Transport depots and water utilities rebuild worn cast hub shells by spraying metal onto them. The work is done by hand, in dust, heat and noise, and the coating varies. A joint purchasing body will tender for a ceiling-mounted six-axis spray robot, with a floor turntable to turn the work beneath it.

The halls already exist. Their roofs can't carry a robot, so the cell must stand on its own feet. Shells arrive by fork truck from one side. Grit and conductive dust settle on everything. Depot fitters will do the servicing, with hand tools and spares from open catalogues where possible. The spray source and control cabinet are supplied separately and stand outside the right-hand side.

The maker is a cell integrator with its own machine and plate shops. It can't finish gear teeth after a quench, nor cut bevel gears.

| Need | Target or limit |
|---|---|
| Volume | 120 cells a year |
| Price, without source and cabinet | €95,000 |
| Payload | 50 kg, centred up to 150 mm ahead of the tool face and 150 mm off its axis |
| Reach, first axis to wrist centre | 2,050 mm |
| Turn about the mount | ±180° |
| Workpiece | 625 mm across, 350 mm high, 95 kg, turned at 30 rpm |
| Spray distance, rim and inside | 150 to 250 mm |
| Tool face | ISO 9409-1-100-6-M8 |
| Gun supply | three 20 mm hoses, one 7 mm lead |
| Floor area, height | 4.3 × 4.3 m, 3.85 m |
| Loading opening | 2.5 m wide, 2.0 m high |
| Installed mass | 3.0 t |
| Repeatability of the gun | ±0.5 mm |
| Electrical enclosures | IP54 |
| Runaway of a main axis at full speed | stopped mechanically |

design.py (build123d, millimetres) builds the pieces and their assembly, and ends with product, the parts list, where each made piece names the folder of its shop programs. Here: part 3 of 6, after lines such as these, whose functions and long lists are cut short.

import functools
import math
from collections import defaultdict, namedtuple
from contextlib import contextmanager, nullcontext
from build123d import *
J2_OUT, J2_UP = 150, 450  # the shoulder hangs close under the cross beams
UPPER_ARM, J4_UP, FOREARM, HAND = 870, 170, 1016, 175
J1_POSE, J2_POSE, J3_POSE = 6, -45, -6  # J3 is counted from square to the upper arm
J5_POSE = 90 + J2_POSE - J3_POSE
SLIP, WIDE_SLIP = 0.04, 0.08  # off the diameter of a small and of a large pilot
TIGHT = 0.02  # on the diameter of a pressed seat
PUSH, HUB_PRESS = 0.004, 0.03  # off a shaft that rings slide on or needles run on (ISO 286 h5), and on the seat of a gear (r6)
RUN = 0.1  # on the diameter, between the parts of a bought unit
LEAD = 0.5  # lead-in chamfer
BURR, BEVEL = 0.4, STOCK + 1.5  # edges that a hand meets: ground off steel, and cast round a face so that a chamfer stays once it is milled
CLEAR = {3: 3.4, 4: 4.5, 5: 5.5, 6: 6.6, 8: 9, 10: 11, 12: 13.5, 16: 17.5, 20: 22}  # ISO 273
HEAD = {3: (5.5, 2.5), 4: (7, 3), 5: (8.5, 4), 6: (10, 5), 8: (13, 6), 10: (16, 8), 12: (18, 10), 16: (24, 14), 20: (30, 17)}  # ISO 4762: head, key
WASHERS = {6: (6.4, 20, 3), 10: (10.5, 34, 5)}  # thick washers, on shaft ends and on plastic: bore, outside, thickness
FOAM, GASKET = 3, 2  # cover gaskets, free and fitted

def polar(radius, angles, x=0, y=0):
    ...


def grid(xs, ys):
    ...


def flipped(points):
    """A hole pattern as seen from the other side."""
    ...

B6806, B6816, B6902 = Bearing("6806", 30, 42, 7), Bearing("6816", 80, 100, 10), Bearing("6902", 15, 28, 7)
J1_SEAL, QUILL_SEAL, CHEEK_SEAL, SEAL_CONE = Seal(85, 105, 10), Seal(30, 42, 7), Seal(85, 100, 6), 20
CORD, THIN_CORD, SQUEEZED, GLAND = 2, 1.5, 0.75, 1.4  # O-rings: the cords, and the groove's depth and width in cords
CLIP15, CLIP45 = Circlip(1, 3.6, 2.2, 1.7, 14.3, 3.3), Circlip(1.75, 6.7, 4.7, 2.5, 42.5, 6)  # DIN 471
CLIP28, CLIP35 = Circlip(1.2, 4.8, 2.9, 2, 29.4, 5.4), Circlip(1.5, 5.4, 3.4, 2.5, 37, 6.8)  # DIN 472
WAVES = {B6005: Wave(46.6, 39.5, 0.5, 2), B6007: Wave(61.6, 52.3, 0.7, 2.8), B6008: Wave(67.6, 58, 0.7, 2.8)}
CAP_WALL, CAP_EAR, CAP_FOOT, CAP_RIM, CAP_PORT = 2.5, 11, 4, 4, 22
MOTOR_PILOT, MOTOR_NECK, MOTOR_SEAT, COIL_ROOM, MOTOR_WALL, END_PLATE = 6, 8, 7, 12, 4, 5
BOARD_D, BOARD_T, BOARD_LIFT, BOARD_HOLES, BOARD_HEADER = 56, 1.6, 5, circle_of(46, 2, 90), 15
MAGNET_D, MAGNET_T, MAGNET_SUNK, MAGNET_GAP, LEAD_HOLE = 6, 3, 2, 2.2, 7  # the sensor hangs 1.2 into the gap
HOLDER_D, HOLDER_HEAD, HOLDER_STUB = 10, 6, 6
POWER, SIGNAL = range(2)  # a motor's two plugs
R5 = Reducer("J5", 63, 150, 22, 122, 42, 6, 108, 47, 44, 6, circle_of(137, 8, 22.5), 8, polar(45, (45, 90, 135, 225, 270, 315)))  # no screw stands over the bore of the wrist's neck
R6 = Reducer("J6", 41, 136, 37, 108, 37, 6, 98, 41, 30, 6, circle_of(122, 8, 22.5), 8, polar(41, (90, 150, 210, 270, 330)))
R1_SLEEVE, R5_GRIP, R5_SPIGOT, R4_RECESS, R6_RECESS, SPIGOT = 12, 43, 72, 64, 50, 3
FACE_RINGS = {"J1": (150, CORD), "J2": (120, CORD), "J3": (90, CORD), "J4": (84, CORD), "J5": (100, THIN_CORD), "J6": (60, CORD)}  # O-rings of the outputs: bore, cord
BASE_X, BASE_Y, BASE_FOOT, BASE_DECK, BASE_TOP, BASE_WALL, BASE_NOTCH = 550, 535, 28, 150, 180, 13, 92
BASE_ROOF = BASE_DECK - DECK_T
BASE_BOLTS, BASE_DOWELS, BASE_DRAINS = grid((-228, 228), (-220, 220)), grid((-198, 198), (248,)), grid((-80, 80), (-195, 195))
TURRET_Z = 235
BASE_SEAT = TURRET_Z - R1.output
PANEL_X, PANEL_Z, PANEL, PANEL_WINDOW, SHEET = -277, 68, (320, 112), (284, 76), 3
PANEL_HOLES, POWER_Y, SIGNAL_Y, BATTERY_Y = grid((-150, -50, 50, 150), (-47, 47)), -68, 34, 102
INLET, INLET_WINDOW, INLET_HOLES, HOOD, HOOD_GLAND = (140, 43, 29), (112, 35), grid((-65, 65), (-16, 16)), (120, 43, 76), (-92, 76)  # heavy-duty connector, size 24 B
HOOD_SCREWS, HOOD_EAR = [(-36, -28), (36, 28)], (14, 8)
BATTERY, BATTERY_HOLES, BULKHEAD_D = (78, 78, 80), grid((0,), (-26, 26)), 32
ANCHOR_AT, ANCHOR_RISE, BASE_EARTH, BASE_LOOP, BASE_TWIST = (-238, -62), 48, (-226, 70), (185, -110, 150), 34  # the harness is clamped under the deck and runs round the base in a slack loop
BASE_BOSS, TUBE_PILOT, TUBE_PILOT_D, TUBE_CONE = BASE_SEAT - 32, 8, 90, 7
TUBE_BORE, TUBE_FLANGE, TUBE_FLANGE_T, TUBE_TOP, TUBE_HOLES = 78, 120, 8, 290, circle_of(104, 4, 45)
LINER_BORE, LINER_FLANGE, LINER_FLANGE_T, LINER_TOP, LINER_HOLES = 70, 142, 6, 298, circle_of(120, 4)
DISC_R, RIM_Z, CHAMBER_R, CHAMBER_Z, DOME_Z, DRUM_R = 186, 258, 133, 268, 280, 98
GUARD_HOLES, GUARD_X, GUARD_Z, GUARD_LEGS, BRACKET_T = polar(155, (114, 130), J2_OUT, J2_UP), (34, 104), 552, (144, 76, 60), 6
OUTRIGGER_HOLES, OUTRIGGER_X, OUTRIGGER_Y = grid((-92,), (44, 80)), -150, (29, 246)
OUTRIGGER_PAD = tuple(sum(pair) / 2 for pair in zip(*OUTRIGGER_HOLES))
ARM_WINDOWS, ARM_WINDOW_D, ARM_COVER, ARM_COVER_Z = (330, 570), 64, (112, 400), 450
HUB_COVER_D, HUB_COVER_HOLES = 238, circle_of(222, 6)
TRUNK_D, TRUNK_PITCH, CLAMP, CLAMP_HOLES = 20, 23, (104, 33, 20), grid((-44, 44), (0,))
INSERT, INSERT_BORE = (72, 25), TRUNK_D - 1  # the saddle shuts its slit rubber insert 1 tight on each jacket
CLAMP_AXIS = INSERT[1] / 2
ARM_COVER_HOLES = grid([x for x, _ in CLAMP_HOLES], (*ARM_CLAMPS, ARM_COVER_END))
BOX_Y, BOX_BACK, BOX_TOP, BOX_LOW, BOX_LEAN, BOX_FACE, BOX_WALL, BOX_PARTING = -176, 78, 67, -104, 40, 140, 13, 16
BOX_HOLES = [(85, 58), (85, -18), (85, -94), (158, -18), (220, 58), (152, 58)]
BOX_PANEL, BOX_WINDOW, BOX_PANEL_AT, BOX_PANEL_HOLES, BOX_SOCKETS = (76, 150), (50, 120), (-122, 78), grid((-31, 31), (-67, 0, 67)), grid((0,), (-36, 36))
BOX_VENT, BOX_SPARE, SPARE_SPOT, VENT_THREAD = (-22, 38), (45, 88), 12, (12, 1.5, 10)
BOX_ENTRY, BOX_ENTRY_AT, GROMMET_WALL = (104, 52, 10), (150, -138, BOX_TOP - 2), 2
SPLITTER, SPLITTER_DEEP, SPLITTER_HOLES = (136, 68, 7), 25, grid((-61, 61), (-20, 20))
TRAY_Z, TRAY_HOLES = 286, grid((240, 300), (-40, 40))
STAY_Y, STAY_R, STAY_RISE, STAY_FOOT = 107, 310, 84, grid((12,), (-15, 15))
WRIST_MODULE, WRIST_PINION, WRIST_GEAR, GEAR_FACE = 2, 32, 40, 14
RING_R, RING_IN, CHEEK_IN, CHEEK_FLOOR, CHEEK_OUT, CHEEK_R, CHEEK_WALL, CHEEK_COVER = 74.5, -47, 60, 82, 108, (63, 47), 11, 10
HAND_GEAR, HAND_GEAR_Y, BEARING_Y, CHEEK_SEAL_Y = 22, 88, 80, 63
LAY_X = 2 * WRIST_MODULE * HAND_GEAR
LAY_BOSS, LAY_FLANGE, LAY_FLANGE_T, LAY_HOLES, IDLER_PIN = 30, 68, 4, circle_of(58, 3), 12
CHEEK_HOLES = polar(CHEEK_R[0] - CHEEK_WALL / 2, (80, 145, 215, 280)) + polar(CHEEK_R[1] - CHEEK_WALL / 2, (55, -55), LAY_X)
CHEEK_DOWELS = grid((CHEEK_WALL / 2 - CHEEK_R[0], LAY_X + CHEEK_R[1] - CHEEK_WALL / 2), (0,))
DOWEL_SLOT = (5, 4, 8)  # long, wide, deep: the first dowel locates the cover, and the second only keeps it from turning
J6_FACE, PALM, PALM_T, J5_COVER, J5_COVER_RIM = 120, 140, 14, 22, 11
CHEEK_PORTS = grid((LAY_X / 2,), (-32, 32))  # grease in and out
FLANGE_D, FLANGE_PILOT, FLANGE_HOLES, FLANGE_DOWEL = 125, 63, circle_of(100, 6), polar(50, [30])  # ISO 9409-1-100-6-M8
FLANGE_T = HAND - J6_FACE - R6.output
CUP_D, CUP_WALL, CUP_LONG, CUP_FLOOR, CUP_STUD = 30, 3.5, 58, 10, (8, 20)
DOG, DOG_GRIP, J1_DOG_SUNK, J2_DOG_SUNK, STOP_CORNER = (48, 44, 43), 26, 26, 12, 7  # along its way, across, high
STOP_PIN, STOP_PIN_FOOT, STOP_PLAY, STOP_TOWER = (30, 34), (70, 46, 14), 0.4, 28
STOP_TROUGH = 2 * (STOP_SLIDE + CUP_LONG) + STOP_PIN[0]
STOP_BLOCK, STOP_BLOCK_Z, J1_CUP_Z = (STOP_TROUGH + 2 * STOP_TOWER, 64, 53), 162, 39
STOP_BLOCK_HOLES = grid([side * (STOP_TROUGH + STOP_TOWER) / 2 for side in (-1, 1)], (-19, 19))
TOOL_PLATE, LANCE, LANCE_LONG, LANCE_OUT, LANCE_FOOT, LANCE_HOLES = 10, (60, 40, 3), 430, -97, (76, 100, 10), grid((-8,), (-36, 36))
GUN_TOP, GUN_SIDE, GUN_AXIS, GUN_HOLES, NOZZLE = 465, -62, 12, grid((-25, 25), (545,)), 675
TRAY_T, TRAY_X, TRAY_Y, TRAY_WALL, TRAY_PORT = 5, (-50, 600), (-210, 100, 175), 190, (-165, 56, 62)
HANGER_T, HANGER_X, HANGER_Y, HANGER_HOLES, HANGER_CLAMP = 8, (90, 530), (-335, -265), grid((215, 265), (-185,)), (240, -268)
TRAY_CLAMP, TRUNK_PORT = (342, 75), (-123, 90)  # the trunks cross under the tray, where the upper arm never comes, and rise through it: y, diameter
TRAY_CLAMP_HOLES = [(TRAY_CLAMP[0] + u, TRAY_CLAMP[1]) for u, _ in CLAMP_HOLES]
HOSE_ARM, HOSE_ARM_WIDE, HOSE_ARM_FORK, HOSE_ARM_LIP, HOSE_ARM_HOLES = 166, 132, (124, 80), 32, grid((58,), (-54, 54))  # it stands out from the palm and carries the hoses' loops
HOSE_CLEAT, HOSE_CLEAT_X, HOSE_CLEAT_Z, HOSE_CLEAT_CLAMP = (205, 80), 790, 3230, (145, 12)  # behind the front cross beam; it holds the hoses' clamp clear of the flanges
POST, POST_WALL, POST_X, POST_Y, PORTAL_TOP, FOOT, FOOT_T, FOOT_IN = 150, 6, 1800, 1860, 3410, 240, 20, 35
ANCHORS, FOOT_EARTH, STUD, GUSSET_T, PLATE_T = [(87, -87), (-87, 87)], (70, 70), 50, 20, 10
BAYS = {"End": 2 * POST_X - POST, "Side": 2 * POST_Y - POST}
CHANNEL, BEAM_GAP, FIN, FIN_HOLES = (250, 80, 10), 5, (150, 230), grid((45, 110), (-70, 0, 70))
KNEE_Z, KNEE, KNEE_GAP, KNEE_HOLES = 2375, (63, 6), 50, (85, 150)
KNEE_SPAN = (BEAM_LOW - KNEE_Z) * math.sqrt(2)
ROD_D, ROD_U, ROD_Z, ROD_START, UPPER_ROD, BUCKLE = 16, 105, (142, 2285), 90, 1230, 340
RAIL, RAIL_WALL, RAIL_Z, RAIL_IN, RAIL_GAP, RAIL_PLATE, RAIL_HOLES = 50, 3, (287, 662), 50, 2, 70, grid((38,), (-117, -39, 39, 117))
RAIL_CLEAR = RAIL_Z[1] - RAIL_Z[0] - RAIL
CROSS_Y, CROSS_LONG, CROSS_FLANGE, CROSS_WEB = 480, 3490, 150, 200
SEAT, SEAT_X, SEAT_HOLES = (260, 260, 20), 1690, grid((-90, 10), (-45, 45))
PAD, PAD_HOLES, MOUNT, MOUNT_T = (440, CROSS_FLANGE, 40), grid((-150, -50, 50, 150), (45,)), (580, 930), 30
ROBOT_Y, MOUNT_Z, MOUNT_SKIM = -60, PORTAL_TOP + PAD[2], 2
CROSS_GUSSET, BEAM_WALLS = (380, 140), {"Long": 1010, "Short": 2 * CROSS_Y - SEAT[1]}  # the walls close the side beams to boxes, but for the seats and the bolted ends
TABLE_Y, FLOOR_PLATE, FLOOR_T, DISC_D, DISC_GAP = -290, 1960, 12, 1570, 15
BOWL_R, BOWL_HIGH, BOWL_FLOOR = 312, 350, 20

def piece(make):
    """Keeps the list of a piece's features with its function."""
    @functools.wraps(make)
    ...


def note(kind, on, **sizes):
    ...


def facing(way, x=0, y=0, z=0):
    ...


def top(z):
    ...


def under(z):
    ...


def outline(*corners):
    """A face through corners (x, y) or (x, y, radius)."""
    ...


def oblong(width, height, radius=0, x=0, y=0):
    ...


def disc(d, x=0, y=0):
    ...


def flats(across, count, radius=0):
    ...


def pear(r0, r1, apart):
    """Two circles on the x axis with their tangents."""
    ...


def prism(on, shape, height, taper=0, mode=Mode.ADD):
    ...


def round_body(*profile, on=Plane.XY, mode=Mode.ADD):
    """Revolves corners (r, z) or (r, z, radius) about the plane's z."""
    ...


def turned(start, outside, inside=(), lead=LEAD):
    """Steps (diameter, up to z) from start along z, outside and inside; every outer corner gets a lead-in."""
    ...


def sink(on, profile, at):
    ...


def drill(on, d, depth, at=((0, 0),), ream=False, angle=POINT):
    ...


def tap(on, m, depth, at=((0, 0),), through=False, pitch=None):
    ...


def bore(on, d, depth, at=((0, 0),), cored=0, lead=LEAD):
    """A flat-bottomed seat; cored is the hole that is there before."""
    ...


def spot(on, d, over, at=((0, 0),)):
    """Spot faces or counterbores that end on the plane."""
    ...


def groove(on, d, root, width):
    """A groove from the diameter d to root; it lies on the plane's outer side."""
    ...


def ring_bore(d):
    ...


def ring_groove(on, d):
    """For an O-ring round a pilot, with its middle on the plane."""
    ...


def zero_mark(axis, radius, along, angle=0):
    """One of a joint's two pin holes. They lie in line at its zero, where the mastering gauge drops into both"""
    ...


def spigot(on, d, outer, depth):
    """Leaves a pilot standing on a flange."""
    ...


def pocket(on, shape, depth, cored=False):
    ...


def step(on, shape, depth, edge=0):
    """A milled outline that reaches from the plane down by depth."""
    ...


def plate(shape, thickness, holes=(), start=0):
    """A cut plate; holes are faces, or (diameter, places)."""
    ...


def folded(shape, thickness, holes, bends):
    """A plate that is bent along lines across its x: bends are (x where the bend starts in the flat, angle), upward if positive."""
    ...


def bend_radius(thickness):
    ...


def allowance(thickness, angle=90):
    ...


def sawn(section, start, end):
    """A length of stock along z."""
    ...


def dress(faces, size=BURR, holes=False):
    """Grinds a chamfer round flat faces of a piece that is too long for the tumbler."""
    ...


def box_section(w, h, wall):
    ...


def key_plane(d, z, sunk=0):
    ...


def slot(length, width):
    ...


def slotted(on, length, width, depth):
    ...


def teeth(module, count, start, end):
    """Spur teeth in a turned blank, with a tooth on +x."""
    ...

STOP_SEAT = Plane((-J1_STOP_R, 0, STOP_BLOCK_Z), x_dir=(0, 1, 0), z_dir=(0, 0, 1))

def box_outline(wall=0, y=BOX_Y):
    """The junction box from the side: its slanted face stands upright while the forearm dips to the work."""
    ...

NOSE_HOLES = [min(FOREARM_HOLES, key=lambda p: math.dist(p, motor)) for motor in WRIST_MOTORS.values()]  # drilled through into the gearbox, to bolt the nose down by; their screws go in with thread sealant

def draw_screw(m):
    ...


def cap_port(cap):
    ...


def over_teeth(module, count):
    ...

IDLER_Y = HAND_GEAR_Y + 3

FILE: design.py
@piece
def make_idler_gear():
    end = HAND_GEAR_Y + GEAR_FACE
    with BuildPart() as gear:
        turned(HAND_GEAR_Y, [(over_teeth(WRIST_MODULE, HAND_GEAR), end)], [(B6902.d - 3, IDLER_Y), (B6902.seat, end)])
        groove(top(IDLER_Y + B6902.width), B6902.d, CLIP28.groove, CLIP28.t + RUN)
        teeth(WRIST_MODULE, HAND_GEAR, HAND_GEAR_Y, end)
    return gear.part


@piece
def make_idler_pin():
    with BuildPart() as pin:
        turned(HAND_GEAR_Y, [(B6902.bore - PUSH, IDLER_Y + B6902.width), (18, CHEEK_OUT), (IDLER_PIN + 2 * TIGHT, CHEEK_OUT + CHEEK_COVER)])
        groove(under(IDLER_Y), B6902.bore, CLIP15.groove, CLIP15.t + RUN)
    return pin.part


@piece
def make_cheek_cover():
    with BuildPart() as cover:
        step(top(CHEEK_COVER), pear(*CHEEK_R, LAY_X), CHEEK_COVER, edge=3)
        drill(top(CHEEK_COVER), CLEAR[4], CHEEK_COVER, CHEEK_HOLES)
        spot(top(CHEEK_COVER - 3), 8, 3, CHEEK_HOLES)
        drill(top(CHEEK_COVER), 4, CHEEK_COVER + 1, CHEEK_DOWELS[:1], ream=True)
        slotted(facing("-Z", *CHEEK_DOWELS[1]), *DOWEL_SLOT)
        tap(top(CHEEK_COVER), 8, CHEEK_COVER, CHEEK_PORTS, through=True)
        drill(top(CHEEK_COVER), IDLER_PIN, CHEEK_COVER + 1, [(LAY_X / 2, 0)], ream=True)
    return cover.part


@piece
def make_j5_cover():
    rim, seat = R5.flange_d / 2, R5.body_d / 2
    profile = [(0, J5_COVER - 5), (30, J5_COVER - 5), (52, R5.pilot + 1), (seat, R5.pilot + 1), (seat, LEAD), (seat + LEAD, 0), (rim - LEAD, 0), (rim, LEAD),
               (rim, J5_COVER_RIM - 1), (rim - 1, J5_COVER_RIM), (seat + 1, J5_COVER_RIM), (seat - 1, J5_COVER_RIM + 3), (34, J5_COVER), (0, J5_COVER)]
    with BuildPart() as cover:
        round_body(*profile)
        note("turn", Plane.XY, profile=profile)
        drill(under(0), CLEAR[R5.case_screw], J5_COVER_RIM, R5.case_holes)
    return cover.part


@piece
def make_tool_flange():
    with BuildPart() as flange:
        turned(-SPIGOT, [(R6_RECESS - SLIP, 0), (FLANGE_D, FLANGE_T)])
        bore(top(FLANGE_T), FLANGE_PILOT, 6)
        tap(top(FLANGE_T), 8, FLANGE_T, FLANGE_HOLES, through=True)
        drill(top(FLANGE_T), 8, 10, FLANGE_DOWEL, ream=True)
        drill(top(FLANGE_T), CLEAR[R6.output_screw], FLANGE_T, R6.output_holes)
        spot(top(FLANGE_T - 9), 14, 9, R6.output_holes)
        zero_mark(Plane.XY, FLANGE_D / 2, FLANGE_T / 2, 270)
    return flange.part

@piece
def make_cable_tube():
    """The J1 lip seal climbs a cone to DIN 3760 and runs on a hardened, ground track."""
    end, r, inner, pilot, rim = TUBE_TOP - BASE_SEAT, J1_SEAL.bore / 2, TUBE_BORE / 2, (TUBE_PILOT_D - WIDE_SLIP) / 2, TUBE_FLANGE / 2
    profile = [(pilot - 1, -TUBE_PILOT), (pilot, 1 - TUBE_PILOT), (pilot, 0), (rim - 1, 0), (rim, 1), (rim, TUBE_FLANGE_T - 1), (rim - 1, TUBE_FLANGE_T), (r, TUBE_FLANGE_T), (r, end - TUBE_CONE),
               (r - TUBE_CONE * math.tan(math.radians(SEAL_CONE)), end), (inner + 0.4, end), (inner, end - 0.4), (inner, 1 - TUBE_PILOT), (inner + 1, -TUBE_PILOT)]
    with BuildPart() as tube:
        round_body(*profile)
        note("turn", Plane.XY, profile=profile)
        ring_groove(under(-TUBE_PILOT / 2), TUBE_PILOT_D)
        drill(under(0), CLEAR[6], TUBE_FLANGE_T, TUBE_HOLES)
    return tube.part


@piece
def make_tube_liner():
    """It keeps the twisting harness off the steel, with a bell mouth in the base and a round lip over the turret."""
    inner, outer, collar, rim, foot = LINER_BORE / 2, TUBE_BORE / 2 - 0.3, TUBE_PILOT_D / 2 - 0.3, LINER_FLANGE / 2, BASE_BOSS - LINER_FLANGE_T
    with BuildPart() as liner:
        round_body((inner, foot, 18), (rim, foot, 1), (rim, BASE_BOSS), (collar, BASE_BOSS), (collar, BASE_BOSS + 4), (outer, BASE_BOSS + 12), (outer, LINER_TOP, 0.6), (inner, LINER_TOP, 3))
        sink(under(foot), [(0, 0), (CLEAR[6] / 2, 0), (CLEAR[6] / 2, -LINER_FLANGE_T), (0, -LINER_FLANGE_T)], LINER_HOLES)
    return liner.part


STOP_GRIP = STOP_BLOCK[2] - 16
J1_CUP_SEATS = [facing(toward, side * STOP_TROUGH / 2, 0, J1_CUP_Z) for side, toward in ((-1, "+X"), (1, "-X"))]


@piece
def make_stop_block():
    """The pin's foot runs under two ledges, and the cups lie above them against the end towers."""
    length, wide, high = STOP_BLOCK
    way, ledge = STOP_PIN_FOOT[2], J1_CUP_Z - CUP_D / 2 - 1
    with BuildPart() as block:
        step(top(high), oblong(length, wide, 4), high, edge=1)
        pocket(under(0), oblong(STOP_TROUGH, STOP_PIN_FOOT[1], STOP_CORNER), way)
        pocket(under(way), oblong(STOP_TROUGH, STOP_PIN[1], STOP_CORNER), ledge - way + 1)
        pocket(top(high), oblong(STOP_TROUGH, STOP_PIN_FOOT[1], STOP_CORNER), high - ledge)
        drill(top(high), CLEAR[12], high, STOP_BLOCK_HOLES)
        spot(top(STOP_GRIP), HEAD[12][0] + 2, high - STOP_GRIP, STOP_BLOCK_HOLES)
        for cup in J1_CUP_SEATS:
            tap(-cup.offset(-STOP_TOWER), CUP_STUD[0], STOP_TOWER, through=True)
    return block.part


@piece
def make_stop_pin():
    high, foot = TURRET_Z - STOP_BLOCK_Z - 3, STOP_PIN_FOOT[2] - STOP_PLAY / 2
    with BuildPart() as pin:
        step(under(0), oblong(STOP_PIN_FOOT[0], STOP_PIN_FOOT[1] - STOP_PLAY, STOP_CORNER), foot)
        step(top(high), oblong(STOP_PIN[0], STOP_PIN[1] - STOP_PLAY, 2), high - foot, edge=1)
    return pin.part


@piece
def make_stop_dog():
    length, wide, high = DOG
    with BuildPart() as dog:
        step(top(high), oblong(length - RUN, wide - RUN, STOP_CORNER), high, edge=1)
        drill(top(high), CLEAR[16], high)
        spot(top(DOG_GRIP), HEAD[16][0] + 2, high - DOG_GRIP)
    return dog.part


@piece
def make_crush_cup():
    with BuildPart() as cup:
        turned(0, [(CUP_D, CUP_LONG)])
        bore(top(CUP_LONG), CUP_D - 2 * CUP_WALL, CUP_LONG - CUP_FLOOR, lead=0)
        tap(under(0), CUP_STUD[0], CUP_FLOOR, through=True)
    return cup.part


# ======== Covers, brackets and spray equipment
@piece
def make_base_panel():
    with BuildPart() as panel:
        plate(oblong(*PANEL, 8), SHEET, [(CLEAR[6], PANEL_HOLES), oblong(*INLET_WINDOW, 3, POWER_Y), (CLEAR[4], [(POWER_Y + y, z) for y, z in INLET_HOLES]),
                                         (BULKHEAD_D + 0.5, [(SIGNAL_Y, 0)]), (10, [(BATTERY_Y, 0)]), (CLEAR[4], [(BATTERY_Y, z) for _, z in BATTERY_HOLES])])
        dress(panel.faces().filter_by(Axis.Z))
    return panel.part


@piece
def make_elbow_panel():
    with BuildPart() as panel:
        plate(oblong(*BOX_PANEL, 6), SHEET, [(CLEAR[4], BOX_PANEL_HOLES), (BULKHEAD_D + 0.5, BOX_SOCKETS)])
    return panel.part


@piece
def make_junction_cover():
    with BuildPart() as cover:
        plate(box_outline(), SHEET, [(CLEAR[5], BOX_HOLES)])
    return cover.part


@piece
def make_base_gasket():
    with BuildPart() as gasket:
        plate(oblong(*PANEL, 8), FOAM, [oblong(*PANEL_WINDOW, 12), (CLEAR[6], PANEL_HOLES)])
    return gasket.part


@piece
def make_elbow_gasket():
    with BuildPart() as gasket:
        plate(oblong(*BOX_PANEL, 6), FOAM, [oblong(*BOX_WINDOW, 10), (CLEAR[4], BOX_PANEL_HOLES)])
    return gasket.part


@piece
def make_junction_gasket():
    with BuildPart() as gasket:
        plate(box_outline(), FOAM, [box_outline(BOX_WALL), (CLEAR[5], BOX_HOLES)])
    return gasket.part


@piece
def make_arm_cover():
    with BuildPart() as cover:
        plate(oblong(*ARM_COVER, 12), SHEET, [(CLEAR[6], ARM_COVER_HOLES)])
        dress(cover.faces().filter_by(Axis.Z))
    return cover.part


@piece
def make_hub_cover():
    with BuildPart() as cover:
        plate(disc(HUB_COVER_D), SHEET, [(CLEAR[6], HUB_COVER_HOLES)])
    return cover.part


@piece
def make_motor_guard():
    upright, slant, roof = GUARD_LEGS
    knuckle = allowance(BRACKET_T, 45)
    length = upright + slant + roof + 2 * knuckle
    with BuildPart() as guard:
        folded(oblong(length, GUARD_X[1] - GUARD_X[0], 6, length / 2, -sum(GUARD_X) / 2), BRACKET_T, [(CLEAR[8], [(z - GUARD_Z, -x) for x, z in GUARD_HOLES])],
               [(upright, 45), (upright + knuckle + slant, 45)])
    return guard.part


OUTRIGGER_CLAMP = (OUTRIGGER_X, OUTRIGGER_Y[1] - 14)


@piece
def make_outrigger():
    """It is cranked, so that the clamp stands outside the upper arm's plane and the trunks hang free where they cross it."""
    end, root, (near, far) = OUTRIGGER_X - CLAMP[0] / 2 - 2, OUTRIGGER_PAD[0], OUTRIGGER_Y
    with BuildPart() as arm:
        plate(outline((root - 16, near, 6), (root + 24, near, 6), (root + 44, 100, 20), (root + 24, far, 15), (end, far, 6), (end, far - 30, 6), (root - 16, far - 30, 10)),
              BRACKET_T, [(CLEAR[8], OUTRIGGER_HOLES)])
        tap(facing("+Z", *OUTRIGGER_CLAMP, BRACKET_T), 6, BRACKET_T, CLAMP_HOLES, through=True)
    return arm.part


STAY_LEGS = (40, 40)


def stay_clamp(rise):
    return facing("+Z", STAY_LEGS[0] + 2 * bend_radius(BRACKET_T) + BRACKET_T + 26, 0, rise + 2 * bend_radius(BRACKET_T) + 2 * BRACKET_T)


@piece
def make_harness_stay(rise):
    foot, lip = STAY_LEGS
    knuckle = allowance(BRACKET_T)
    length = foot + rise + lip + 2 * knuckle
    with BuildPart() as stay:
        folded(oblong(length, CLAMP[0] + 4, 6, length / 2), BRACKET_T, [(CLEAR[6], STAY_FOOT)], [(foot, 90), (foot + knuckle + rise, -90)])
        tap(stay_clamp(rise), 6, BRACKET_T, [p[::-1] for p in CLAMP_HOLES], through=True)
    return stay.part


@piece
def make_harness_clamp():
    length, high, wide = CLAMP
    with BuildPart() as clamp:
        prism(Plane.XY, oblong(length, wide, 4), high)
        prism(Plane.XY, oblong(INSERT[0], wide), INSERT[1], mode=Mode.SUBTRACT)
        sink(Plane.XY, [(0, 0), (CLEAR[6] / 2, 0), (CLEAR[6] / 2, high), (0, high)], CLAMP_HOLES)
    return clamp.part


@piece
def make_clamp_insert():
    with BuildPart() as insert:
        prism(Plane.XY, oblong(INSERT[0], CLAMP[2]), INSERT[1])
        for k in (-1, 0, 1):
            prism(facing("-Y", k * TRUNK_PITCH, CLAMP[2] / 2, CLAMP_AXIS), disc(INSERT_BORE), CLAMP[2], mode=Mode.SUBTRACT)
    return insert.part


@piece
def make_hose_tray():
    (back, fold), (right, narrow, wide) = TRAY_X, TRAY_Y
    wall = fold + allowance(TRAY_T)
    ports = [(TRAY_PORT[2], [(wall + TRAY_PORT[1], TRAY_PORT[0])]), (TRUNK_PORT[1], [(TRAY_CLAMP[0], TRUNK_PORT[0])])]
    with BuildPart() as tray:
        folded(outline((back, right, 15), (wall + TRAY_WALL, right, 6), (wall + TRAY_WALL, wide, 6), (470, wide, 40), (380, narrow, 40), (back, narrow, 15)), TRAY_T,
               [(CLEAR[8], TRAY_HOLES), (CLEAR[6], HANGER_HOLES + TRAY_CLAMP_HOLES), *ports], [(fold, 90)])
        dress(tray.faces().sort_by(SortBy.AREA)[-4:])
    return tray.part


@piece
def make_hose_hanger():
    (back, front), (outer, inner), x = HANGER_X, HANGER_Y, HANGER_CLAMP[0]
    with BuildPart() as hanger:
        plate(outline((back, outer, 6), (front, outer, 6), (front, inner, 6), (x + 42, inner, 10), (x + 42, -168, 6), (x - 42, -168, 6), (x - 42, inner, 10), (back, inner, 6)), HANGER_T)
        dress(hanger.faces().filter_by(Axis.Z))
        tap(top(HANGER_T), 6, HANGER_T, HANGER_HOLES + [(x, HANGER_CLAMP[1] + u) for u, _ in CLAMP_HOLES], through=True)
    return hanger.part


HOSE_ARM_SEAT = facing("+X", HOSE_ARM + bend_radius(BRACKET_T) + BRACKET_T, 0, bend_radius(BRACKET_T) + BRACKET_T + HOSE_ARM_LIP / 2)


@piece
def make_hose_arm():
    """Its fork passes the hand's cheek and lies on the palm, beside the J6 reducer."""
    root, end, half, (crotch, gap) = HOSE_ARM_HOLES[0][0] - 14, HOSE_ARM + allowance(BRACKET_T) + HOSE_ARM_LIP, HOSE_ARM_WIDE / 2, HOSE_ARM_FORK
    side = [(end, half, 6), (root, half, 3), (root, half - 11, 3), (root + 15, gap / 2, 3), (crotch, gap / 2, 5)]
    with BuildPart() as arm:
        folded(outline(*side, *[(x, -y, r) for x, y, r in side[::-1]]), BRACKET_T, [(CLEAR[6], HOSE_ARM_HOLES)], [(HOSE_ARM, 90)])
        tap(HOSE_ARM_SEAT, 6, BRACKET_T, CLAMP_HOLES, through=True)
    return arm.part


@piece
def make_tool_plate():
    with BuildPart() as adaptor:
        step(under(0), Rot(0, 0, 180) * pear(FLANGE_D / 2, 44, -LANCE_OUT), TOOL_PLATE)
        prism(under(0), disc(FLANGE_PILOT + 2), 4)
        spigot(under(-4), FLANGE_PILOT - SLIP, 320, 4)
        drill(under(0), CLEAR[8], TOOL_PLATE, FLANGE_HOLES)
        drill(under(0), 8, TOOL_PLATE + 1, flipped(FLANGE_DOWEL), ream=True)
        drill(under(0), CLEAR[8], TOOL_PLATE, [(LANCE_OUT, 0)])  # vents the lance
    return adaptor.part


@piece
def make_lance():
    with BuildPart() as lance:
        sawn(box_section(*LANCE), 0, LANCE_LONG)
    return lance.part


@piece
def make_lance_foot():
    with BuildPart() as foot:
        plate(oblong(*LANCE_FOOT[:2], 6), LANCE_FOOT[2])
        tap(top(LANCE_FOOT[2]), 8, LANCE_FOOT[2], LANCE_HOLES, through=True)
    return foot.part


BRACKET_Z = TOOL_PLATE + LANCE_LONG + LANCE_FOOT[2]


@piece
def make_gun_bracket():
    corner = bend_radius(BRACKET_T) + BRACKET_T
    start, fold = LANCE_OUT - 30, GUN_SIDE - corner
    holes = [(fold + allowance(BRACKET_T) + z - BRACKET_Z - corner, y) for y, z in GUN_HOLES]
    end = holes[0][0] + 25
    with BuildPart() as bracket:
        folded(oblong(end - start, LANCE_FOOT[1], 6, (end + start) / 2), BRACKET_T, [(CLEAR[8], holes + [(LANCE_OUT + x, y) for x, y in LANCE_HOLES])], [(fold, 90)])
    return bracket.part


GUN_PORTS, GUN_COLLAR = [(GUN_AXIS + 6, -12), (GUN_AXIS - 34, -12), (GUN_AXIS - 14, 20)], (318, 348)
GUN_LID, GUN_LID_HOLES = facing("-Y", GUN_AXIS + 8, -48), grid((0,), (490, 565))


@piece
def make_gun():
    """Twin-wire arc gun: drive housing, air cap, and stubs for two current-and-wire hoses and the air hose."""
    with BuildPart() as gun:
        prism(top(GUN_TOP), oblong(122, 96, 12, GUN_SIDE + 61), 135)
        chamfer(gun.edges().group_by(Axis.Z)[-1], 6)
        round_body((0, 598), (36, 598), (34, 618), (24, 622), (24, 652), (19, NOZZLE), (6, NOZZLE), (4, 650), (0, 650), on=facing("+Z", GUN_AXIS))
        for x, y in GUN_PORTS:
            round_body((0, GUN_COLLAR[0]), (12, GUN_COLLAR[0]), (12, GUN_COLLAR[1]), (16, GUN_COLLAR[1]), (17, 440), (14, 444), (14, GUN_TOP + 1), (0, GUN_TOP + 1), on=facing("+Z", x, y))
        round_body((0, 58), (7, 58), (7, 66), (12, 66), (12, 78, 3), (0, 78), on=facing("+X", z=GUN_HOLES[0][1]))  # wire pressure knob
        tap(facing("-X", GUN_SIDE), 8, 18, flipped(GUN_HOLES))
        tap(GUN_LID, 6, 10, GUN_LID_HOLES)
    return gun.part


@piece
def make_gun_lid():
    with BuildPart() as lid:
        prism(GUN_LID, outline((-28, GUN_TOP + 6, 6), (28, GUN_TOP + 6, 6), (26, 530, 30), (8, 590, 4), (-8, 590, 4), (-26, 530, 30)), 12, 8)
        drill(GUN_LID.offset(12), CLEAR[6], 12, GUN_LID_HOLES)
    return lid.part


@piece
def make_gun_collar():
    with BuildPart() as collar:
        plate(oblong(80, 70, 18, GUN_AXIS - 14, 4), GUN_COLLAR[1] - GUN_COLLAR[0], [(24, GUN_PORTS)], GUN_COLLAR[0])
    return collar.part


# ======== Portal. Plates are drawn with x along the bay from the post's face and y upward.
@piece
def make_post():
    with BuildPart() as post:
        sawn(box_section(POST, POST, POST_WALL), FOOT_T, PORTAL_TOP)
        dress(post.faces().group_by(Axis.Z)[-1], holes=True)
    return post.part


@piece
def make_foot_plate():
    with BuildPart() as foot:
        plate(oblong(FOOT, FOOT, 6), FOOT_T, [(CLEAR[20], ANCHORS)])
        tap(top(FOOT_T), 6, 13, [FOOT_EARTH])  # earth screw
    return foot.part


def gusset(shape, holes=()):
    plate(shape, GUSSET_T, start=-GUSSET_T / 2)
    if holes:
        tap(top(GUSSET_T / 2), 16, GUSSET_T, holes, through=True)


@piece
def make_fin_plate():
    with BuildPart() as fin:
        gusset(oblong(*FIN, 0, FIN[0] / 2), FIN_HOLES)
    return fin.part


@piece
def make_corbel():
    with BuildPart() as corbel:
        gusset(outline((0, 0), (0, -180), (30, -180), (145, -70), (145, 0)))
    return corbel.part


KNEE_BOLTS = [polar(s, [45])[0] for s in KNEE_HOLES]


@piece
def make_knee_gusset():
    with BuildPart() as knee:
        gusset(outline((0, -12), (45, -12), (165, 110), (110, 165), (0, 165)), KNEE_BOLTS)
    return knee.part


@piece
def make_rod_gusset():
    with BuildPart() as ear:
        gusset(outline((0, -55), (ROD_U + 15, -55), (ROD_U + 55, 10), (ROD_U - 35, 62), (0, 62)), [(ROD_U, 0)])
    return ear.part


@piece
def make_foot_gusset():
    with BuildPart() as haunch:
        gusset(outline((0, FOOT_T), (70, FOOT_T), (ROD_U + 58, ROD_Z[0] - 12), (ROD_U - 10, 235), (0, 235)), [(ROD_U, ROD_Z[0])])
    return haunch.part


@piece
def make_rail_cleat():
    with BuildPart() as cleat:
        gusset(oblong(RAIL_PLATE, RAIL_CLEAR - 20, 0, RAIL_PLATE / 2), RAIL_HOLES)
        dress(cleat.faces().filter_by(Axis.Z))
    return cleat.part


@piece
def make_beam(bay):
    half = BAYS[bay] / 2
    with BuildPart() as beam:
        sawn(dict(zip(("type", "w", "h", "wall"), ("channel", *CHANNEL))), BEAM_GAP - half, half - BEAM_GAP)
        drill(facing("-Y"), CLEAR[16], CHANNEL[2], [(y, side * (half - u)) for side in (-1, 1) for u, y in FIN_HOLES])
    return beam.part


@piece
def make_knee_brace():
    half = round(KNEE_SPAN / 2) - KNEE_GAP
    with BuildPart() as brace:
        sawn(dict(type="angle", w=KNEE[0], h=KNEE[0], wall=KNEE[1]), -half, half)
        drill(facing("-Y"), CLEAR[16], KNEE[1], [(KNEE[0] / 2, side * (KNEE_SPAN / 2 - s)) for side in (-1, 1) for s in KNEE_HOLES])
    return brace.part


def diagonal(bay):
    return math.hypot(BAYS[bay] - 2 * ROD_U, ROD_Z[1] - ROD_Z[0])


LOWER_ROD = {bay: round(diagonal(bay)) - 2 * ROD_START - UPPER_ROD - BUCKLE for bay in BAYS}


@piece
def make_tie_rod(length):
    with BuildPart() as rod:
        sawn(dict(type="round", d=ROD_D), 0, length)
    return rod.part


@piece
def make_rod_lug():
    half = [(-30, 30, 12), (60, 30), (160, 20), (160, ROD_D / 2), (ROD_START - 4, ROD_D / 2)]
    with BuildPart() as lug:
        plate(outline(*half, *[(x, -y, *r) for x, y, *r in half[::-1]]), PLATE_T, [(CLEAR[16], [(0, 0)])])
    return lug.part


@piece
def make_turnbuckle():
    with BuildPart() as buckle:  # the body turns on a right-hand and a left-hand stub to tighten the tie; drawn as one piece
        turned(0, [(ROD_D, 70), (28, 98), (ROD_D, 140)])
        mirror(about=top(BUCKLE / 2))
        with BuildSketch(facing("+X", -7, 0, BUCKLE / 2)):
            SlotOverall(196, 44, rotation=90)
            SlotOverall(146, 24, rotation=90, mode=Mode.SUBTRACT)
        extrude(amount=14)
    return buckle.part


@piece
def make_rail_tube(length):
    with BuildPart() as tube:
        sawn(box_section(RAIL, RAIL, RAIL_WALL), 0, length)
        if length == RAIL_CLEAR:
            drill(facing("+X", RAIL / 2, 0, 40), 5, RAIL_WALL)  # vent for welding
    return tube.part


@piece
def make_rail_end():
    with BuildPart() as end:
        plate(oblong(RAIL_PLATE, RAIL_CLEAR, 0, RAIL_GAP + 6 + RAIL_PLATE / 2), PLATE_T, [(CLEAR[16], RAIL_HOLES)], -PLATE_T / 2)
        dress(end.faces().filter_by(Axis.Z))
    return end.part


CROSS_BOLTS = [(side * (SEAT_X + x), y) for side in (-1, 1) for x, y in SEAT_HOLES]


@piece
def make_cross_flange(upper):
    with BuildPart() as flange:  # the I section is welded from three flats
        sawn(dict(type="rect", w=CROSS_FLANGE, h=PLATE_T), -CROSS_LONG / 2, CROSS_LONG / 2)
        drill(facing("-Y", y=-PLATE_T / 2), CLEAR[16], PLATE_T, [(y, x) for x, y in (PAD_HOLES if upper else CROSS_BOLTS)])
    return flange.part


@piece
def make_cross_web():
    with BuildPart() as web:
        sawn(dict(type="rect", w=PLATE_T, h=CROSS_WEB), -CROSS_LONG / 2, CROSS_LONG / 2)
    return web.part


@piece
def make_cross_end():
    with BuildPart() as end:
        plate(oblong(CROSS_FLANGE, CROSS_WEB + 2 * PLATE_T), PLATE_T, start=-PLATE_T / 2)
    return end.part


@piece
def make_cross_gusset():
    length, wide = CROSS_GUSSET
    with BuildPart() as flare:
        plate(outline((0, 0), (length, 0), (length, 10), (0, wide)), PLATE_T, start=-PLATE_T / 2)
        dress(flare.faces().filter_by(Axis.Z))
    return flare.part


@piece
def make_hose_cleat():
    length, high = HOSE_CLEAT
    with BuildPart() as cleat:
        plate(outline((0, 0), (length, 0, 6), (length, high, 6), (0, high)), PLATE_T)
        tap(facing("+Z", *HOSE_CLEAT_CLAMP, PLATE_T), 6, PLATE_T, CLAMP_HOLES, through=True)
    return cleat.part


@piece
def make_beam_wall(length):
    with BuildPart() as wall:
        plate(oblong(length, CHANNEL[0] - 2 * CHANNEL[2]), PLATE_T)
    return wall.part


@piece
def make_beam_seat():
    with BuildPart() as seat:
        plate(oblong(*SEAT[:2], 6), SEAT[2], [(CLEAR[16], SEAT_HOLES)])
    return seat.part


@piece
def make_seat_rib():
    web, high = POST_X + CHANNEL[1] / 2 - CHANNEL[2] - SEAT_X, CHANNEL[0] - 2 * CHANNEL[2] - SEAT[2]
    with BuildPart() as rib:
        plate(outline((10, 0), (web, 0), (web, high), (web - 70, high), (10, 25)), PLATE_T, start=-PLATE_T / 2)
    return rib.part


@piece
def make_mount_pad():
    with BuildPart() as pad:
        sawn(dict(type="rect", w=PAD[1], h=PAD[2]), -PAD[0] / 2, PAD[0] / 2)
        dress(pad.faces().filter_by(Axis.Z))
        drill(facing("-Y", y=-PAD[2] / 2), CLEAR[16], PAD[2], [(y, x) for x, y in PAD_HOLES])
    return pad.part


MOUNT_HOLES = grid((-180, 180), (-375, 375))  # it is held by them on the mill
MOUNT_FACE = Plane((0, ROBOT_Y, MOUNT_SKIM), x_dir=(0, -1, 0), z_dir=(0, 0, -1))


@piece
def make_mount_plate():
    half = [(PAD[0] / 2 - 15, -MOUNT[1] / 2), (MOUNT[0] / 2, -350), (MOUNT[0] / 2, 350), (PAD[0] / 2 - 15, MOUNT[1] / 2)]
    with BuildPart() as mount:
        plate(outline(*half, *[(-x, -y) for x, y in half]), MOUNT_T)
        dress(mount.faces().group_by(Axis.Z)[-1])
        dress(mount.faces().group_by(Axis.Z)[0], MOUNT_SKIM + BURR)
        drill(top(MOUNT_T), CLEAR[8], MOUNT_T, MOUNT_HOLES)
        pocket(MOUNT_FACE.offset(MOUNT_SKIM), oblong(BASE_X + 16, MOUNT[0] + 24, 11), MOUNT_SKIM)  # the robot's seat is faced once the pads are welded on
        tap(MOUNT_FACE, 20, MOUNT_T - MOUNT_SKIM, BASE_BOLTS, through=True)
        drill(MOUNT_FACE, 12, 15, BASE_DOWELS, ream=True)
    return mount.part


# ======== Turntable and workpiece
@piece
def make_table_frame():
    with BuildPart() as frame:
        prism(Plane.XY, oblong(FLOOR_PLATE, FLOOR_PLATE, 4), FLOOR_T)
        rim = DISC_D / 2 + DISC_GAP
        round_body((0, 0), (rim + 21, 0), (rim + 21, 4), (rim, 4), (rim, FLOOR_T), (0, FLOOR_T), mode=Mode.SUBTRACT)
    return frame.part


@piece
def make_table_disc():
    skirt = DISC_D / 2 + DISC_GAP + 20  # it runs under the frame and keeps grit out of the pit
    with BuildPart() as table:
        round_body((0, 0.5), (skirt, 0.5), (skirt, 3.5), (DISC_D / 2, 3.5), (DISC_D / 2, FLOOR_T), (0, FLOOR_T))
    return table.part


@piece
def make_bowl():
    with BuildPart() as bowl:
        round_body((0, 0), (112, 0), (128, 110, 300), (168, 215, 70), (268, 262, 30), (274, 298), (BOWL_R - 2, 302, 6), (BOWL_R, BOWL_HIGH), (262, BOWL_HIGH, 6),
                   (252, 274, 20), (152, 228, 80), (110, 112, 300), (97, BOWL_FLOOR, 10), (0, BOWL_FLOOR))
    return bowl.part


# ======== Standard parts
@piece
def make_cap_screw(m, length):
    with BuildPart() as screw:
        turned(-length, [(m, 0), (HEAD[m][0], m)], lead=min(0.1 * m, 0.6))
        prism(top(0.45 * m), flats(HEAD[m][1], 6), m, mode=Mode.SUBTRACT)
    return screw.part


@piece
def make_hex_bolt(m, length):
    with BuildPart() as bolt:
        prism(Plane.XY, flats(1.5 * m, 6), 0.625 * m)
        prism(under(0), disc(m), length)
    return bolt.part


@piece
def make_set_screw(m, length):
    with BuildPart() as screw:
        turned(-length, [(m, 0)])
        prism(under(0), flats(m / 2, 6), m / 2, mode=Mode.SUBTRACT)
    return screw.part


@piece
def make_stud(m, length):
    with BuildPart() as stud:
        turned(-length, [(m, 0)], lead=1)
    return stud.part


@piece
def make_nut(m, across, high):
    with BuildPart() as nut:
        plate(flats(across, 6), high, [(m, [(0, 0)])])
    return nut.part


@piece
def make_ring(bore_d, d, length):
    with BuildPart() as ring:
        turned(0, [(d, length)], [(bore_d, length)], lead=0.2)
    return ring.part


@piece
def make_outer_ring(b):
    section = b.d - b.bore
    land, race = b.bore + 0.64 * section, b.bore + 0.78 * section
    with BuildPart() as ring:
        turned(0, [(b.d, b.width)], [(land, 0.3 * b.width), (race, 0.7 * b.width), (land, b.width)], lead=0.3)
    return ring.part


@piece
def make_inner_ring(b):
    section = b.d - b.bore
    land, race = b.bore + 0.32 * section, b.bore + 0.78 * section
    with BuildPart() as ring:
        turned(0, [(land, 0.3 * b.width + SLIP), (race - 2 * SLIP, 0.7 * b.width - SLIP), (land, b.width)], [(b.bore, b.width)], lead=0.3)
    return ring.part


@piece
def make_seal(s):
    r, rim, w = s.bore / 2, s.d / 2, s.width
    with BuildPart() as seal:
        round_body((r + 1.5, 0), (rim - LEAD, 0), (rim, LEAD), (rim, w), (rim - 1.6, w), (rim - 1.6, 2), (r + 2.4, 2), (r + 2.4, w - LEAD), (r + 1.5, w - LEAD), (r, 0.72 * w), (r + 1.4, 2))
    return seal.part


@piece
def make_key(key):
    with BuildPart() as bar:
        prism(Plane.XY, slot(key.length, key.width), key.height)
    return bar.part


@piece
def make_bulkhead():
    with BuildPart() as socket:
        turned(-14, [(BULKHEAD_D, 0), (36, 24)])
        prism(Plane.XY, oblong(50, 50, 6), 5)
        bore(top(24), 28, 10)
        prism(top(14), oblong(4, 3, 0, 13), 9)  # key
    return socket.part


@piece
def make_bulkhead_plug():
    with BuildPart() as plug:
        round_body((18, 10), (22, 10), (22, 32), (18, 34), (18, 62), (13, 76), (0, 76), (0, 24), (18, 24))
    return plug.part


@piece
def make_bulkhead_cap():
    with BuildPart() as cap:
        round_body((18, 10), (21, 10), (21, 28, 3), (0, 28), (0, 24), (18, 24))
    return cap.part


@piece
def make_battery_box():
    with BuildPart() as box:
        prism(Plane.XY, oblong(*BATTERY[:2], 8), BATTERY[2])
        fillet(box.edges().group_by(Axis.Z)[-1], 3)
        tap(under(0), 4, 11, BATTERY_HOLES)
    return box.part


@piece
def make_splitter():
    """The harness comes with it: in its potted body the three trunks fan out to the motors' and the tool sockets' leads. Its flange has a seal moulded on."""
    with BuildPart() as splitter:
        plate(oblong(*SPLITTER[:2], 6), SPLITTER[2], [(CLEAR[5], SPLITTER_HOLES)])
        prism(under(0), oblong(BOX_ENTRY[0] - 4, BOX_ENTRY[1] - 4, BOX_ENTRY[2]), SPLITTER_DEEP)
    return splitter.part


@piece
def make_vent():
    with BuildPart() as vent:
        turned(-VENT_THREAD[2], [(VENT_THREAD[0], 0), (16, 8)], lead=1)
        prism(Plane.XY, flats(17, 6), 4)
    return vent.part


@piece
def make_power_inlet():
    """Bulkhead housing with a frame of contact modules, and two bosses for the screws that lock the hood."""
    with BuildPart() as inlet:
        plate(oblong(*INLET[:2], 4), 4, [(CLEAR[4], INLET_HOLES)])
        prism(Plane.XY, oblong(*HOOD[:2], 4), INLET[2])
        prism(under(0), oblong(INLET_WINDOW[0] - 2, INLET_WINDOW[1] - 1, 3), 14)
        for p in HOOD_SCREWS:
            prism(Plane.XY, oblong(HOOD_EAR[0], 18, 4, *p), INLET[2])
        tap(top(INLET[2]), 6, 14, HOOD_SCREWS)
    return inlet.part


@piece
def make_power_hood():
    with BuildPart() as hood:
        prism(top(INLET[2]), oblong(*HOOD[:2], 4), HOOD[2])
        fillet(hood.edges().group_by(Axis.Z)[-1], 3)
        prism(facing("+X", HOOD_GLAND[0], 0, HOOD_GLAND[1]), disc(40), 34)
        for p in HOOD_SCREWS:
            prism(top(INLET[2]), oblong(HOOD_EAR[0], 18, 4, *p), HOOD_EAR[1])
        drill(top(INLET[2] + HOOD_EAR[1]), CLEAR[6], HOOD_EAR[1], HOOD_SCREWS)
    return hood.part


@piece
def make_locating_pin(diamond):
    with BuildPart() as pin:
        shank, head = (12 + HUB_PRESS) / 2, (12 - TIGHT) / 2
        round_body((0, -14), (5.5, -14), (shank, -13), (shank, 0), (head, 0), (head, 9), (4, 16, 1), (0, 16))
        for turn in (0, 180) * diamond:  # it bears only across the line to the round pin
            prism(Plane.XY, Rot(0, 0, turn) * outline((1, -7), (5, 0), (1, 7), (8, 7), (8, -7)), 17, mode=Mode.SUBTRACT)
    return pin.part


@piece
def make_blanking_plug():
    with BuildPart() as plug:
        round_body((0, -14), (10, -14), (10, 0), (15, 0), (15, 6, 3), (0, 6))
        prism(top(1), flats(10, 6), 5, mode=Mode.SUBTRACT)
    return plug.part


def make_o_ring(bore_d, cord):
    with BuildPart() as ring:
        Torus((bore_d + cord) / 2, cord / 2)
    return ring.part


def make_grommet(d, wall):
    """It lines a round hole and has a lip on both sides."""
    with BuildPart() as grommet:
        turned(-GROMMET_WALL, [(d + 2 * GROMMET_WALL, 0), (d, wall), (d + 2 * GROMMET_WALL, wall + GROMMET_WALL)], [(d - 2 * GROMMET_WALL, wall + GROMMET_WALL)])
    return grommet.part


LUG_T, LUG_LONG = 1, 24


def make_earth_lug():
    with BuildPart() as lug:
        plate(pear(6, 3, 12), LUG_T, [(6.4, [(0, 0)])])
        prism(facing("+X", 12, 0, 3.5), disc(6), LUG_LONG - 12)
    return lug.part


def make_shaft_circlip(c):
    inner, wide = c.groove / 2, 2 * c.hole
    across = (c.gap + wide) / 2
    with BuildPart() as ring:
        with BuildSketch() as flat:
            with Locations((0, 0.2 * c.b)):
                Circle(inner + 0.8 * c.b)
            with Locations((-across, -0.6 * inner), (across, -0.6 * inner)):
                Rectangle(wide, inner + c.lug, align=(Align.CENTER, Align.MAX))
            Circle(inner + c.lug, mode=Mode.INTERSECT)
            Circle(inner, mode=Mode.SUBTRACT)
            Rectangle(c.gap, inner + 2 * c.lug, align=(Align.CENTER, Align.MAX), mode=Mode.SUBTRACT)
            fillet(flat.vertices(), 0.15 * c.b)
            with Locations(*grid((-across, across), (-math.sqrt((inner + c.lug - c.hole) ** 2 - across ** 2),))):
                Circle(c.hole / 2, mode=Mode.SUBTRACT)
        extrude(amount=c.t)
    return ring.part


def make_snap_ring(c):
    with BuildPart() as ring:
        with BuildSketch():
            Circle(c.groove / 2 + c.b)
            Circle(c.groove / 2, mode=Mode.SUBTRACT)
            Rectangle(c.gap, c.groove, align=(Align.CENTER, Align.MAX), mode=Mode.SUBTRACT)
        extrude(amount=c.t)
    return ring.part


def make_bore_circlip(c):
    outer = c.groove / 2
    reach, across = outer - c.lug + c.hole, c.gap / 2 + c.hole
    turn = math.asin(across / reach)
    with BuildPart() as ring:
        with BuildSketch() as flat:
            Circle(outer + c.b)
            with Locations((0, -0.2 * c.b)):
                Circle(outer - 0.8 * c.b, mode=Mode.SUBTRACT)
            with Locations(Rot(0, 0, math.degrees(turn)) * Pos(-c.gap / 4, -outer)):
                Rectangle(2 * c.hole + c.gap / 2, 2 * c.lug)
            mirror(about=Plane.YZ)
            Circle(outer, mode=Mode.INTERSECT)
            Rectangle(c.gap, 2 * outer, align=(Align.CENTER, Align.MAX), mode=Mode.SUBTRACT)
            fillet(flat.vertices(), 0.2 * c.b)
            with Locations(*grid((-across, across), (-reach * math.cos(turn),))):
                Circle(c.hole / 2, mode=Mode.SUBTRACT)
        extrude(amount=c.t)
    return ring.part

def make_wave_washer(w):
    def rim(d):
        return Edge.make_spline([(*polar(d / 2, [a])[0], (w.high - w.t) / 2 * (1 + math.cos(math.radians(3 * a)))) for a in range(0, 360, 10)], periodic=True)
    with BuildPart() as washer:
        extrude(Face.make_surface_from_curves(rim(w.bore), rim(w.d)), amount=w.t, dir=(0, 0, 1))
    return washer.part


GREASE_NIPPLE_D = 10  # thread, major diameter
GREASE_NIPPLE_DEEP = 5.5  # length of the thread
GREASE_NIPPLE_AF = 11  # hexagon, across flats
GREASE_NIPPLE_BODY = 3  # height of the hexagon
GREASE_NIPPLE_ANGLE = 0  # the head's lean from the thread's axis
GREASE_NIPPLE_Z = 3  # height at which the head's axis leaves the thread's
GREASE_NIPPLE_OUT = 0  # along the head's axis to its foot
GREASE_NIPPLE_HEAD = 6.5  # diameter of the head's bead, which the coupler grips


def make_grease_nipple_nipple():
    lean = math.radians(GREASE_NIPPLE_ANGLE)
    along = (math.sin(lean), 0, math.cos(lean))
    with BuildPart() as nipple:
        Cylinder(GREASE_NIPPLE_D / 2, GREASE_NIPPLE_DEEP, align=(Align.CENTER, Align.CENTER, Align.MAX))
        chamfer(nipple.edges().group_by(Axis.Z)[0], 0.6)
        with BuildSketch():
            RegularPolygon(GREASE_NIPPLE_AF / 2, 6, major_radius=False, rotation=30)  # a flat faces +x
        extrude(amount=GREASE_NIPPLE_BODY)
        with BuildSketch(Plane(origin=(0, 0, GREASE_NIPPLE_Z), x_dir=(along[2], 0, -along[0]), z_dir=(0, -1, 0))):  # half the head
            f = GREASE_NIPPLE_OUT
            Polygon((0, 0), (3, 0), (3, f), (2.45, f + 1.4), (2.45, f + 2.8), (GREASE_NIPPLE_HEAD / 2, f + 3.8), (GREASE_NIPPLE_HEAD / 2, f + 4.9), (1.6, f + 7.5), (0, f + 7.5), align=None)
        revolve(axis=Axis((0, 0, GREASE_NIPPLE_Z), along))
        with Locations(Plane(origin=(0, 0, GREASE_NIPPLE_Z), x_dir=(along[2], 0, -along[0]), z_dir=along).offset(GREASE_NIPPLE_OUT + 7.5)):
            Cylinder(1, 1, mode=Mode.SUBTRACT)
            with Locations((0, 0, -0.9)):
                Sphere(0.9)  # the ball that closes it
        with Locations((0, 0, -GREASE_NIPPLE_DEEP)):
            Cylinder(1.25, GREASE_NIPPLE_DEEP + GREASE_NIPPLE_Z, align=(Align.CENTER, Align.CENTER, Align.MIN), mode=Mode.SUBTRACT)
    return nipple.part


# ======== Where each copy sits, what it belongs to, and in which order it goes in
BASE = Pos(0, 0, MOUNT_Z) * MOUNT_FACE.location
TURRET = BASE * Rot(0, 0, J1_POSE)
ARM = TURRET * Pos(J2_OUT, 0, J2_UP) * Rot(0, J2_POSE, 0)
ELBOW = ARM * Pos(0, 0, UPPER_ARM) * Rot(0, -J3_POSE, 0)
WRIST = ELBOW * Pos(FOREARM, 0, J4_UP)
PALM_FRAME = WRIST * Rot(0, -J5_POSE, 0)
TABLE = Pos(0, TABLE_Y, 0)
OVER, ALONG = Rot(180, 0, 0), Plane.YZ.location

AT, BODIES, JOINS, STEPS, ROTORS, SOCKETS = defaultdict(list), defaultdict(list), [], [[]], {}, {}


def on_side(frame, way, x=0, y=0, z=0):
    return frame * facing(way, x, y, z).location


def up(z):
    return Pos(0, 0, z)


def spun(angle):
    return Rot(0, 0, angle)


def point(frame, *p):
    return [round(v, 3) for v in (frame * Pos(*p or (0, 0, 0))).position]


def way(frame, *v):
    return [round(c, 6) for c in (frame * Pos(*v or (0, 0, 1))).position - frame.position]


def coming(frame, travel):
    """The way in: along the frame's z, or by straight moves (x, y, z) counted from its place."""
    if isinstance(travel, list):
        return {"path": [way(frame, *move) for move in travel]}
    return {"from": way(frame, 0, 0, math.copysign(1, travel)), "travel": abs(travel)}


def copy(name, body, place):
    AT[name].append(place)
    BODIES[body].append(f"{name}-{len(AT[name])}")
    return BODIES[body][-1]


def put(name, body, place, travel, at=((0, 0),), **joined):
    copies = [copy(name, body, place * Pos(*p)) for p in at]
    STEPS[-1].append({"put": copies, **(coming(place, travel) if STEPS[-1] else {})})
    JOINS.extend([one, other, kind] for kind, others in joined.items() for other in others for one in copies)
    return copies[0]


def unit(place, travel, *parts):
    """The parts (name, body, turn) of one bought unit go in together."""
    copies = [copy(name, body, place * spun(turn)) for name, body, turn in parts]
    STEPS[-1].append({"put": copies, **(coming(place, travel) if STEPS[-1] else {})})
    return copies


@contextmanager
def group(name, frame, travel):
    STEPS.append([])
    yield
    steps = STEPS.pop()
    STEPS[-1] += [{"group": name, "steps": steps}, {"put": [f"@{name}"], **(coming(frame, travel) if STEPS[-1] else {})}]


def screws(m, length, body, place, at=((0, 0),), aside=0):
    """Where something stands over their heads, they come one by one from aside, outward of the pattern."""
    # Class 12.9, set with thread locker, and with sealant under the heads that lie in grease; neither is drawn
    if not aside:
        return put(f"Cap screw M{m}x{length}", body, place, length + 5, at)
    for p in at:
        put(f"Cap screw M{m}x{length}", body, place, [(0, 0, length + 5), tuple(Vector(p).normalized() * aside)], [p])


def bolts(length, place, at, grip=0, travel=150):
    put(f"Hex bolt M16x{length}", "portal", place, travel, at)
    if grip:
        put("Nut M16", "portal", place * up(-grip) * OVER, [(0, 0, 40), (0, math.copysign(60, -at[0][1]), 0)], flipped(at))


def bearing(b, place, travel, housing, shaft, seat=None, journal=None):
    outer, inner = unit(place, travel, (f"Bearing {b.name} outer ring", housing, 0), (f"Bearing {b.name} inner ring", shaft, 0))
    JOINS.extend([ring, mate, "press"] for ring, mate in ((outer, seat), (inner, journal)) if mate)
    return outer, inner


def keyed(key, body, shaft, place, d, z, travel=15):
    put(f"Key {key.width}x{key.height}x{key.length}", body, place * key_plane(d, z, key.sunk).location, travel, press=[shaft])


def o_ring(body, place, d, travel):
    put(f"O-ring {ring_bore(d)}x{CORD}", body, place, travel)


def face_ring(body, face, inner, cord):
    put(f"O-ring {inner}x{cord}", body, face * up((0.5 - SQUEEZED) * cord), 30)


def reducer(r, place, travel, case, output, shaft, turn=0, output_turn=0):
    """Without a travel it starts a group of the caller's."""
    with group(f"{r.name} reducer", place, travel) if travel else nullcontext():
        parts = unit(place, 0, (f"{r.name} reducer case", case, 0), (f"{r.name} reducer output", output, output_turn), (f"{r.name} reducer input", shaft, turn))
        o_ring(case, place * up(-r.pilot / 2), r.body_d, -60)
        face_ring(output, place * up(r.output), *FACE_RINGS[r.name])
    return parts


def earth(place):
    put("Earth lug", "portal", place, 30)
    screws(6, 12, "portal", place * up(LUG_T))


def clamp(body, place, length=40, saddle="Harness clamp"):
    unit(place, 40, (saddle, body, 0), ("Clamp insert", body, 0))
    screws(6, length, body, place * up(CLAMP[1]), CLAMP_HOLES)


def motor(axis, m, body, place, travel, turn=0, pinion=False, noses=(90, 90)):
    rotor, spin = f"{axis} rotor", place * spun(turn)
    ROTORS[axis] = (m, body, place)
    with group(f"{axis} motor", place, travel):
        shield = put(f"{m.name} front shield", body, place, 0)
        put(f"Shaft seal {m.seal.bore}", body, place * up(MOTOR_SEAT - 3) * OVER, -50, press=[shield])
        o_ring(body, place * up(-MOTOR_PILOT / 2), m.pilot, -20)
        put(f"Wave washer {m.front.d}", body, place * up(MOTOR_SEAT - WAVES[m.front].high), 50)
        with group(rotor, place, 120):
            shaft = put(f"{m.name} motor shaft", rotor, spin, 0)
            put(f"{m.name} rotor", rotor, spin, 220, press=[shaft])
            bearing(m.front, place * up(MOTOR_SEAT), -100, body, rotor, None, shaft)
            rear, _ = bearing(m.rear, place * up(m.rear_z), 100, body, rotor, None, shaft)
        put(f"{m.name} stator", body, place, 230)
        put(f"{m.name} rear housing", body, place, 110, press=[rear])
        keyed(m.brake_key, rotor, shaft, spin, m.hub_d, m.brake_key_z, [(0, 0, 6), (80, 0, 0)])
        unit(place, 80, (f"{m.name} brake", body, 0), (f"{m.name} brake disc", rotor, turn))
        screws(m.brake_screw, 5 * round((m.brake + 2 * m.brake_screw) / 5), body, place * up(m.brake_z + m.brake), m.brake_holes)
        put(f"{m.name} end plate", body, place, 30)
        put(f"{m.name} tie bolt", body, place * up(m.cap_z), tie_length(m) + 5, m.ties)
        holder = put("Magnet holder", rotor, place * up(m.magnet_z + MAGNET_SUNK - HOLDER_HEAD), 30, glue=[shaft])
        put("Encoder magnet", rotor, place * up(m.magnet_z), 20, glue=[holder])
        put("Board spacer", body, place * up(m.cap_z), 20, BOARD_HOLES)
        put("Encoder board", body, place * up(m.cap_z + BOARD_LIFT), 20)
        screws(3, 10, body, place * up(m.cap_z + BOARD_LIFT + BOARD_T), BOARD_HOLES)
        port = place * up(m.cap_z) * cap_port(m.cap).location
        SOCKETS[axis, POWER], SOCKETS[axis, SIGNAL] = on_side(place, "+X", m.side / 2, 0, m.socket_z) * spun(noses[0]), port * spun(noses[1])
        with group(f"{axis} cap", place, 40):
            put(f"{m.cap.name} encoder cap", body, place * up(m.cap_z), 0)
            face_ring(body, place * up(m.cap_z) * OVER, m.cap.ring, THIN_CORD)
            put("Encoder socket", body, SOCKETS[axis, SIGNAL], 30)
            put("Socket nut", body, port * up(-CAP_WALL) * OVER, [(0, 0, 12), (0, 40, 0)])
        screws(4, 8, body, place * up(m.cap_z + CAP_FOOT), m.cap.ears)
        put(f"{m.plug.name} socket", body, SOCKETS[axis, POWER], 30)
        keyed(m.key, rotor, shaft, spin, m.end_d, m.key_z)
        if pinion:
            nose, draw = spin * up(-MOTOR_NECK) * OVER, draw_screw(m)
            put(f"{axis} pinion", rotor, nose, 70)
            put(f"Washer M{draw}", rotor, nose * up(m.end + 1), 80)
            screws(draw, 2 * draw, rotor, nose * up(m.end + 1 + WASHERS[draw][2]))
    screws(m.screw, 10 * round((m.flange + 1.5 * m.screw) / 10), body, place * up(m.flange), m.feet)
    for use, p in enumerate(m.plugs):
        put(f"{p.name} plug", body, SOCKETS[axis, use], [(14, 0, 0)])


def tie_length(m):
    return 10 * round((m.cap_z - m.shield + 2.6 * m.tie) / 10)


def crush_cup(body, seat, travel):
    put("Cup stud", body, seat * up(CUP_FLOOR), travel)
    put("Crush cup", body, seat, travel)


def stop_dog(body, floor):
    put("Stop dog", body, floor, 40)
    screws(16, 50, body, floor * up(DOG_GRIP))


def buffered_pegs(body, face, at):
    for p in at:
        peg = screws(20, 30, body, face, [p])
        put("Stop buffer", body, face, 30, [p], glue=[peg])


def bulkheads(body, face, at):
    put("Bulkhead socket", body, face * up(SHEET), 30, at)
    put("Bulkhead nut", body, face * OVER, 30, flipped(at))


BACK_PANEL, STOP = on_side(BASE, "-X", PANEL_X - GASKET, 0, PANEL_Z), BASE * STOP_SEAT.location
ANCHOR = BASE * Pos(*ANCHOR_AT, BASE_ROOF) * OVER
CLAMPS = {"base": ANCHOR * stay_clamp(ANCHOR_RISE).location * spun(90), "turret": TURRET * Pos(*OUTRIGGER_CLAMP, DOME_Z + 10 + BRACKET_T)}
EARTHS = {"base": BASE * Pos(*BASE_EARTH, BASE_ROOF) * OVER, "portal": Pos(POST_X - FOOT_IN - FOOT_EARTH[0], POST_Y - FOOT_IN - FOOT_EARTH[1], FOOT_T) * spun(-90)}
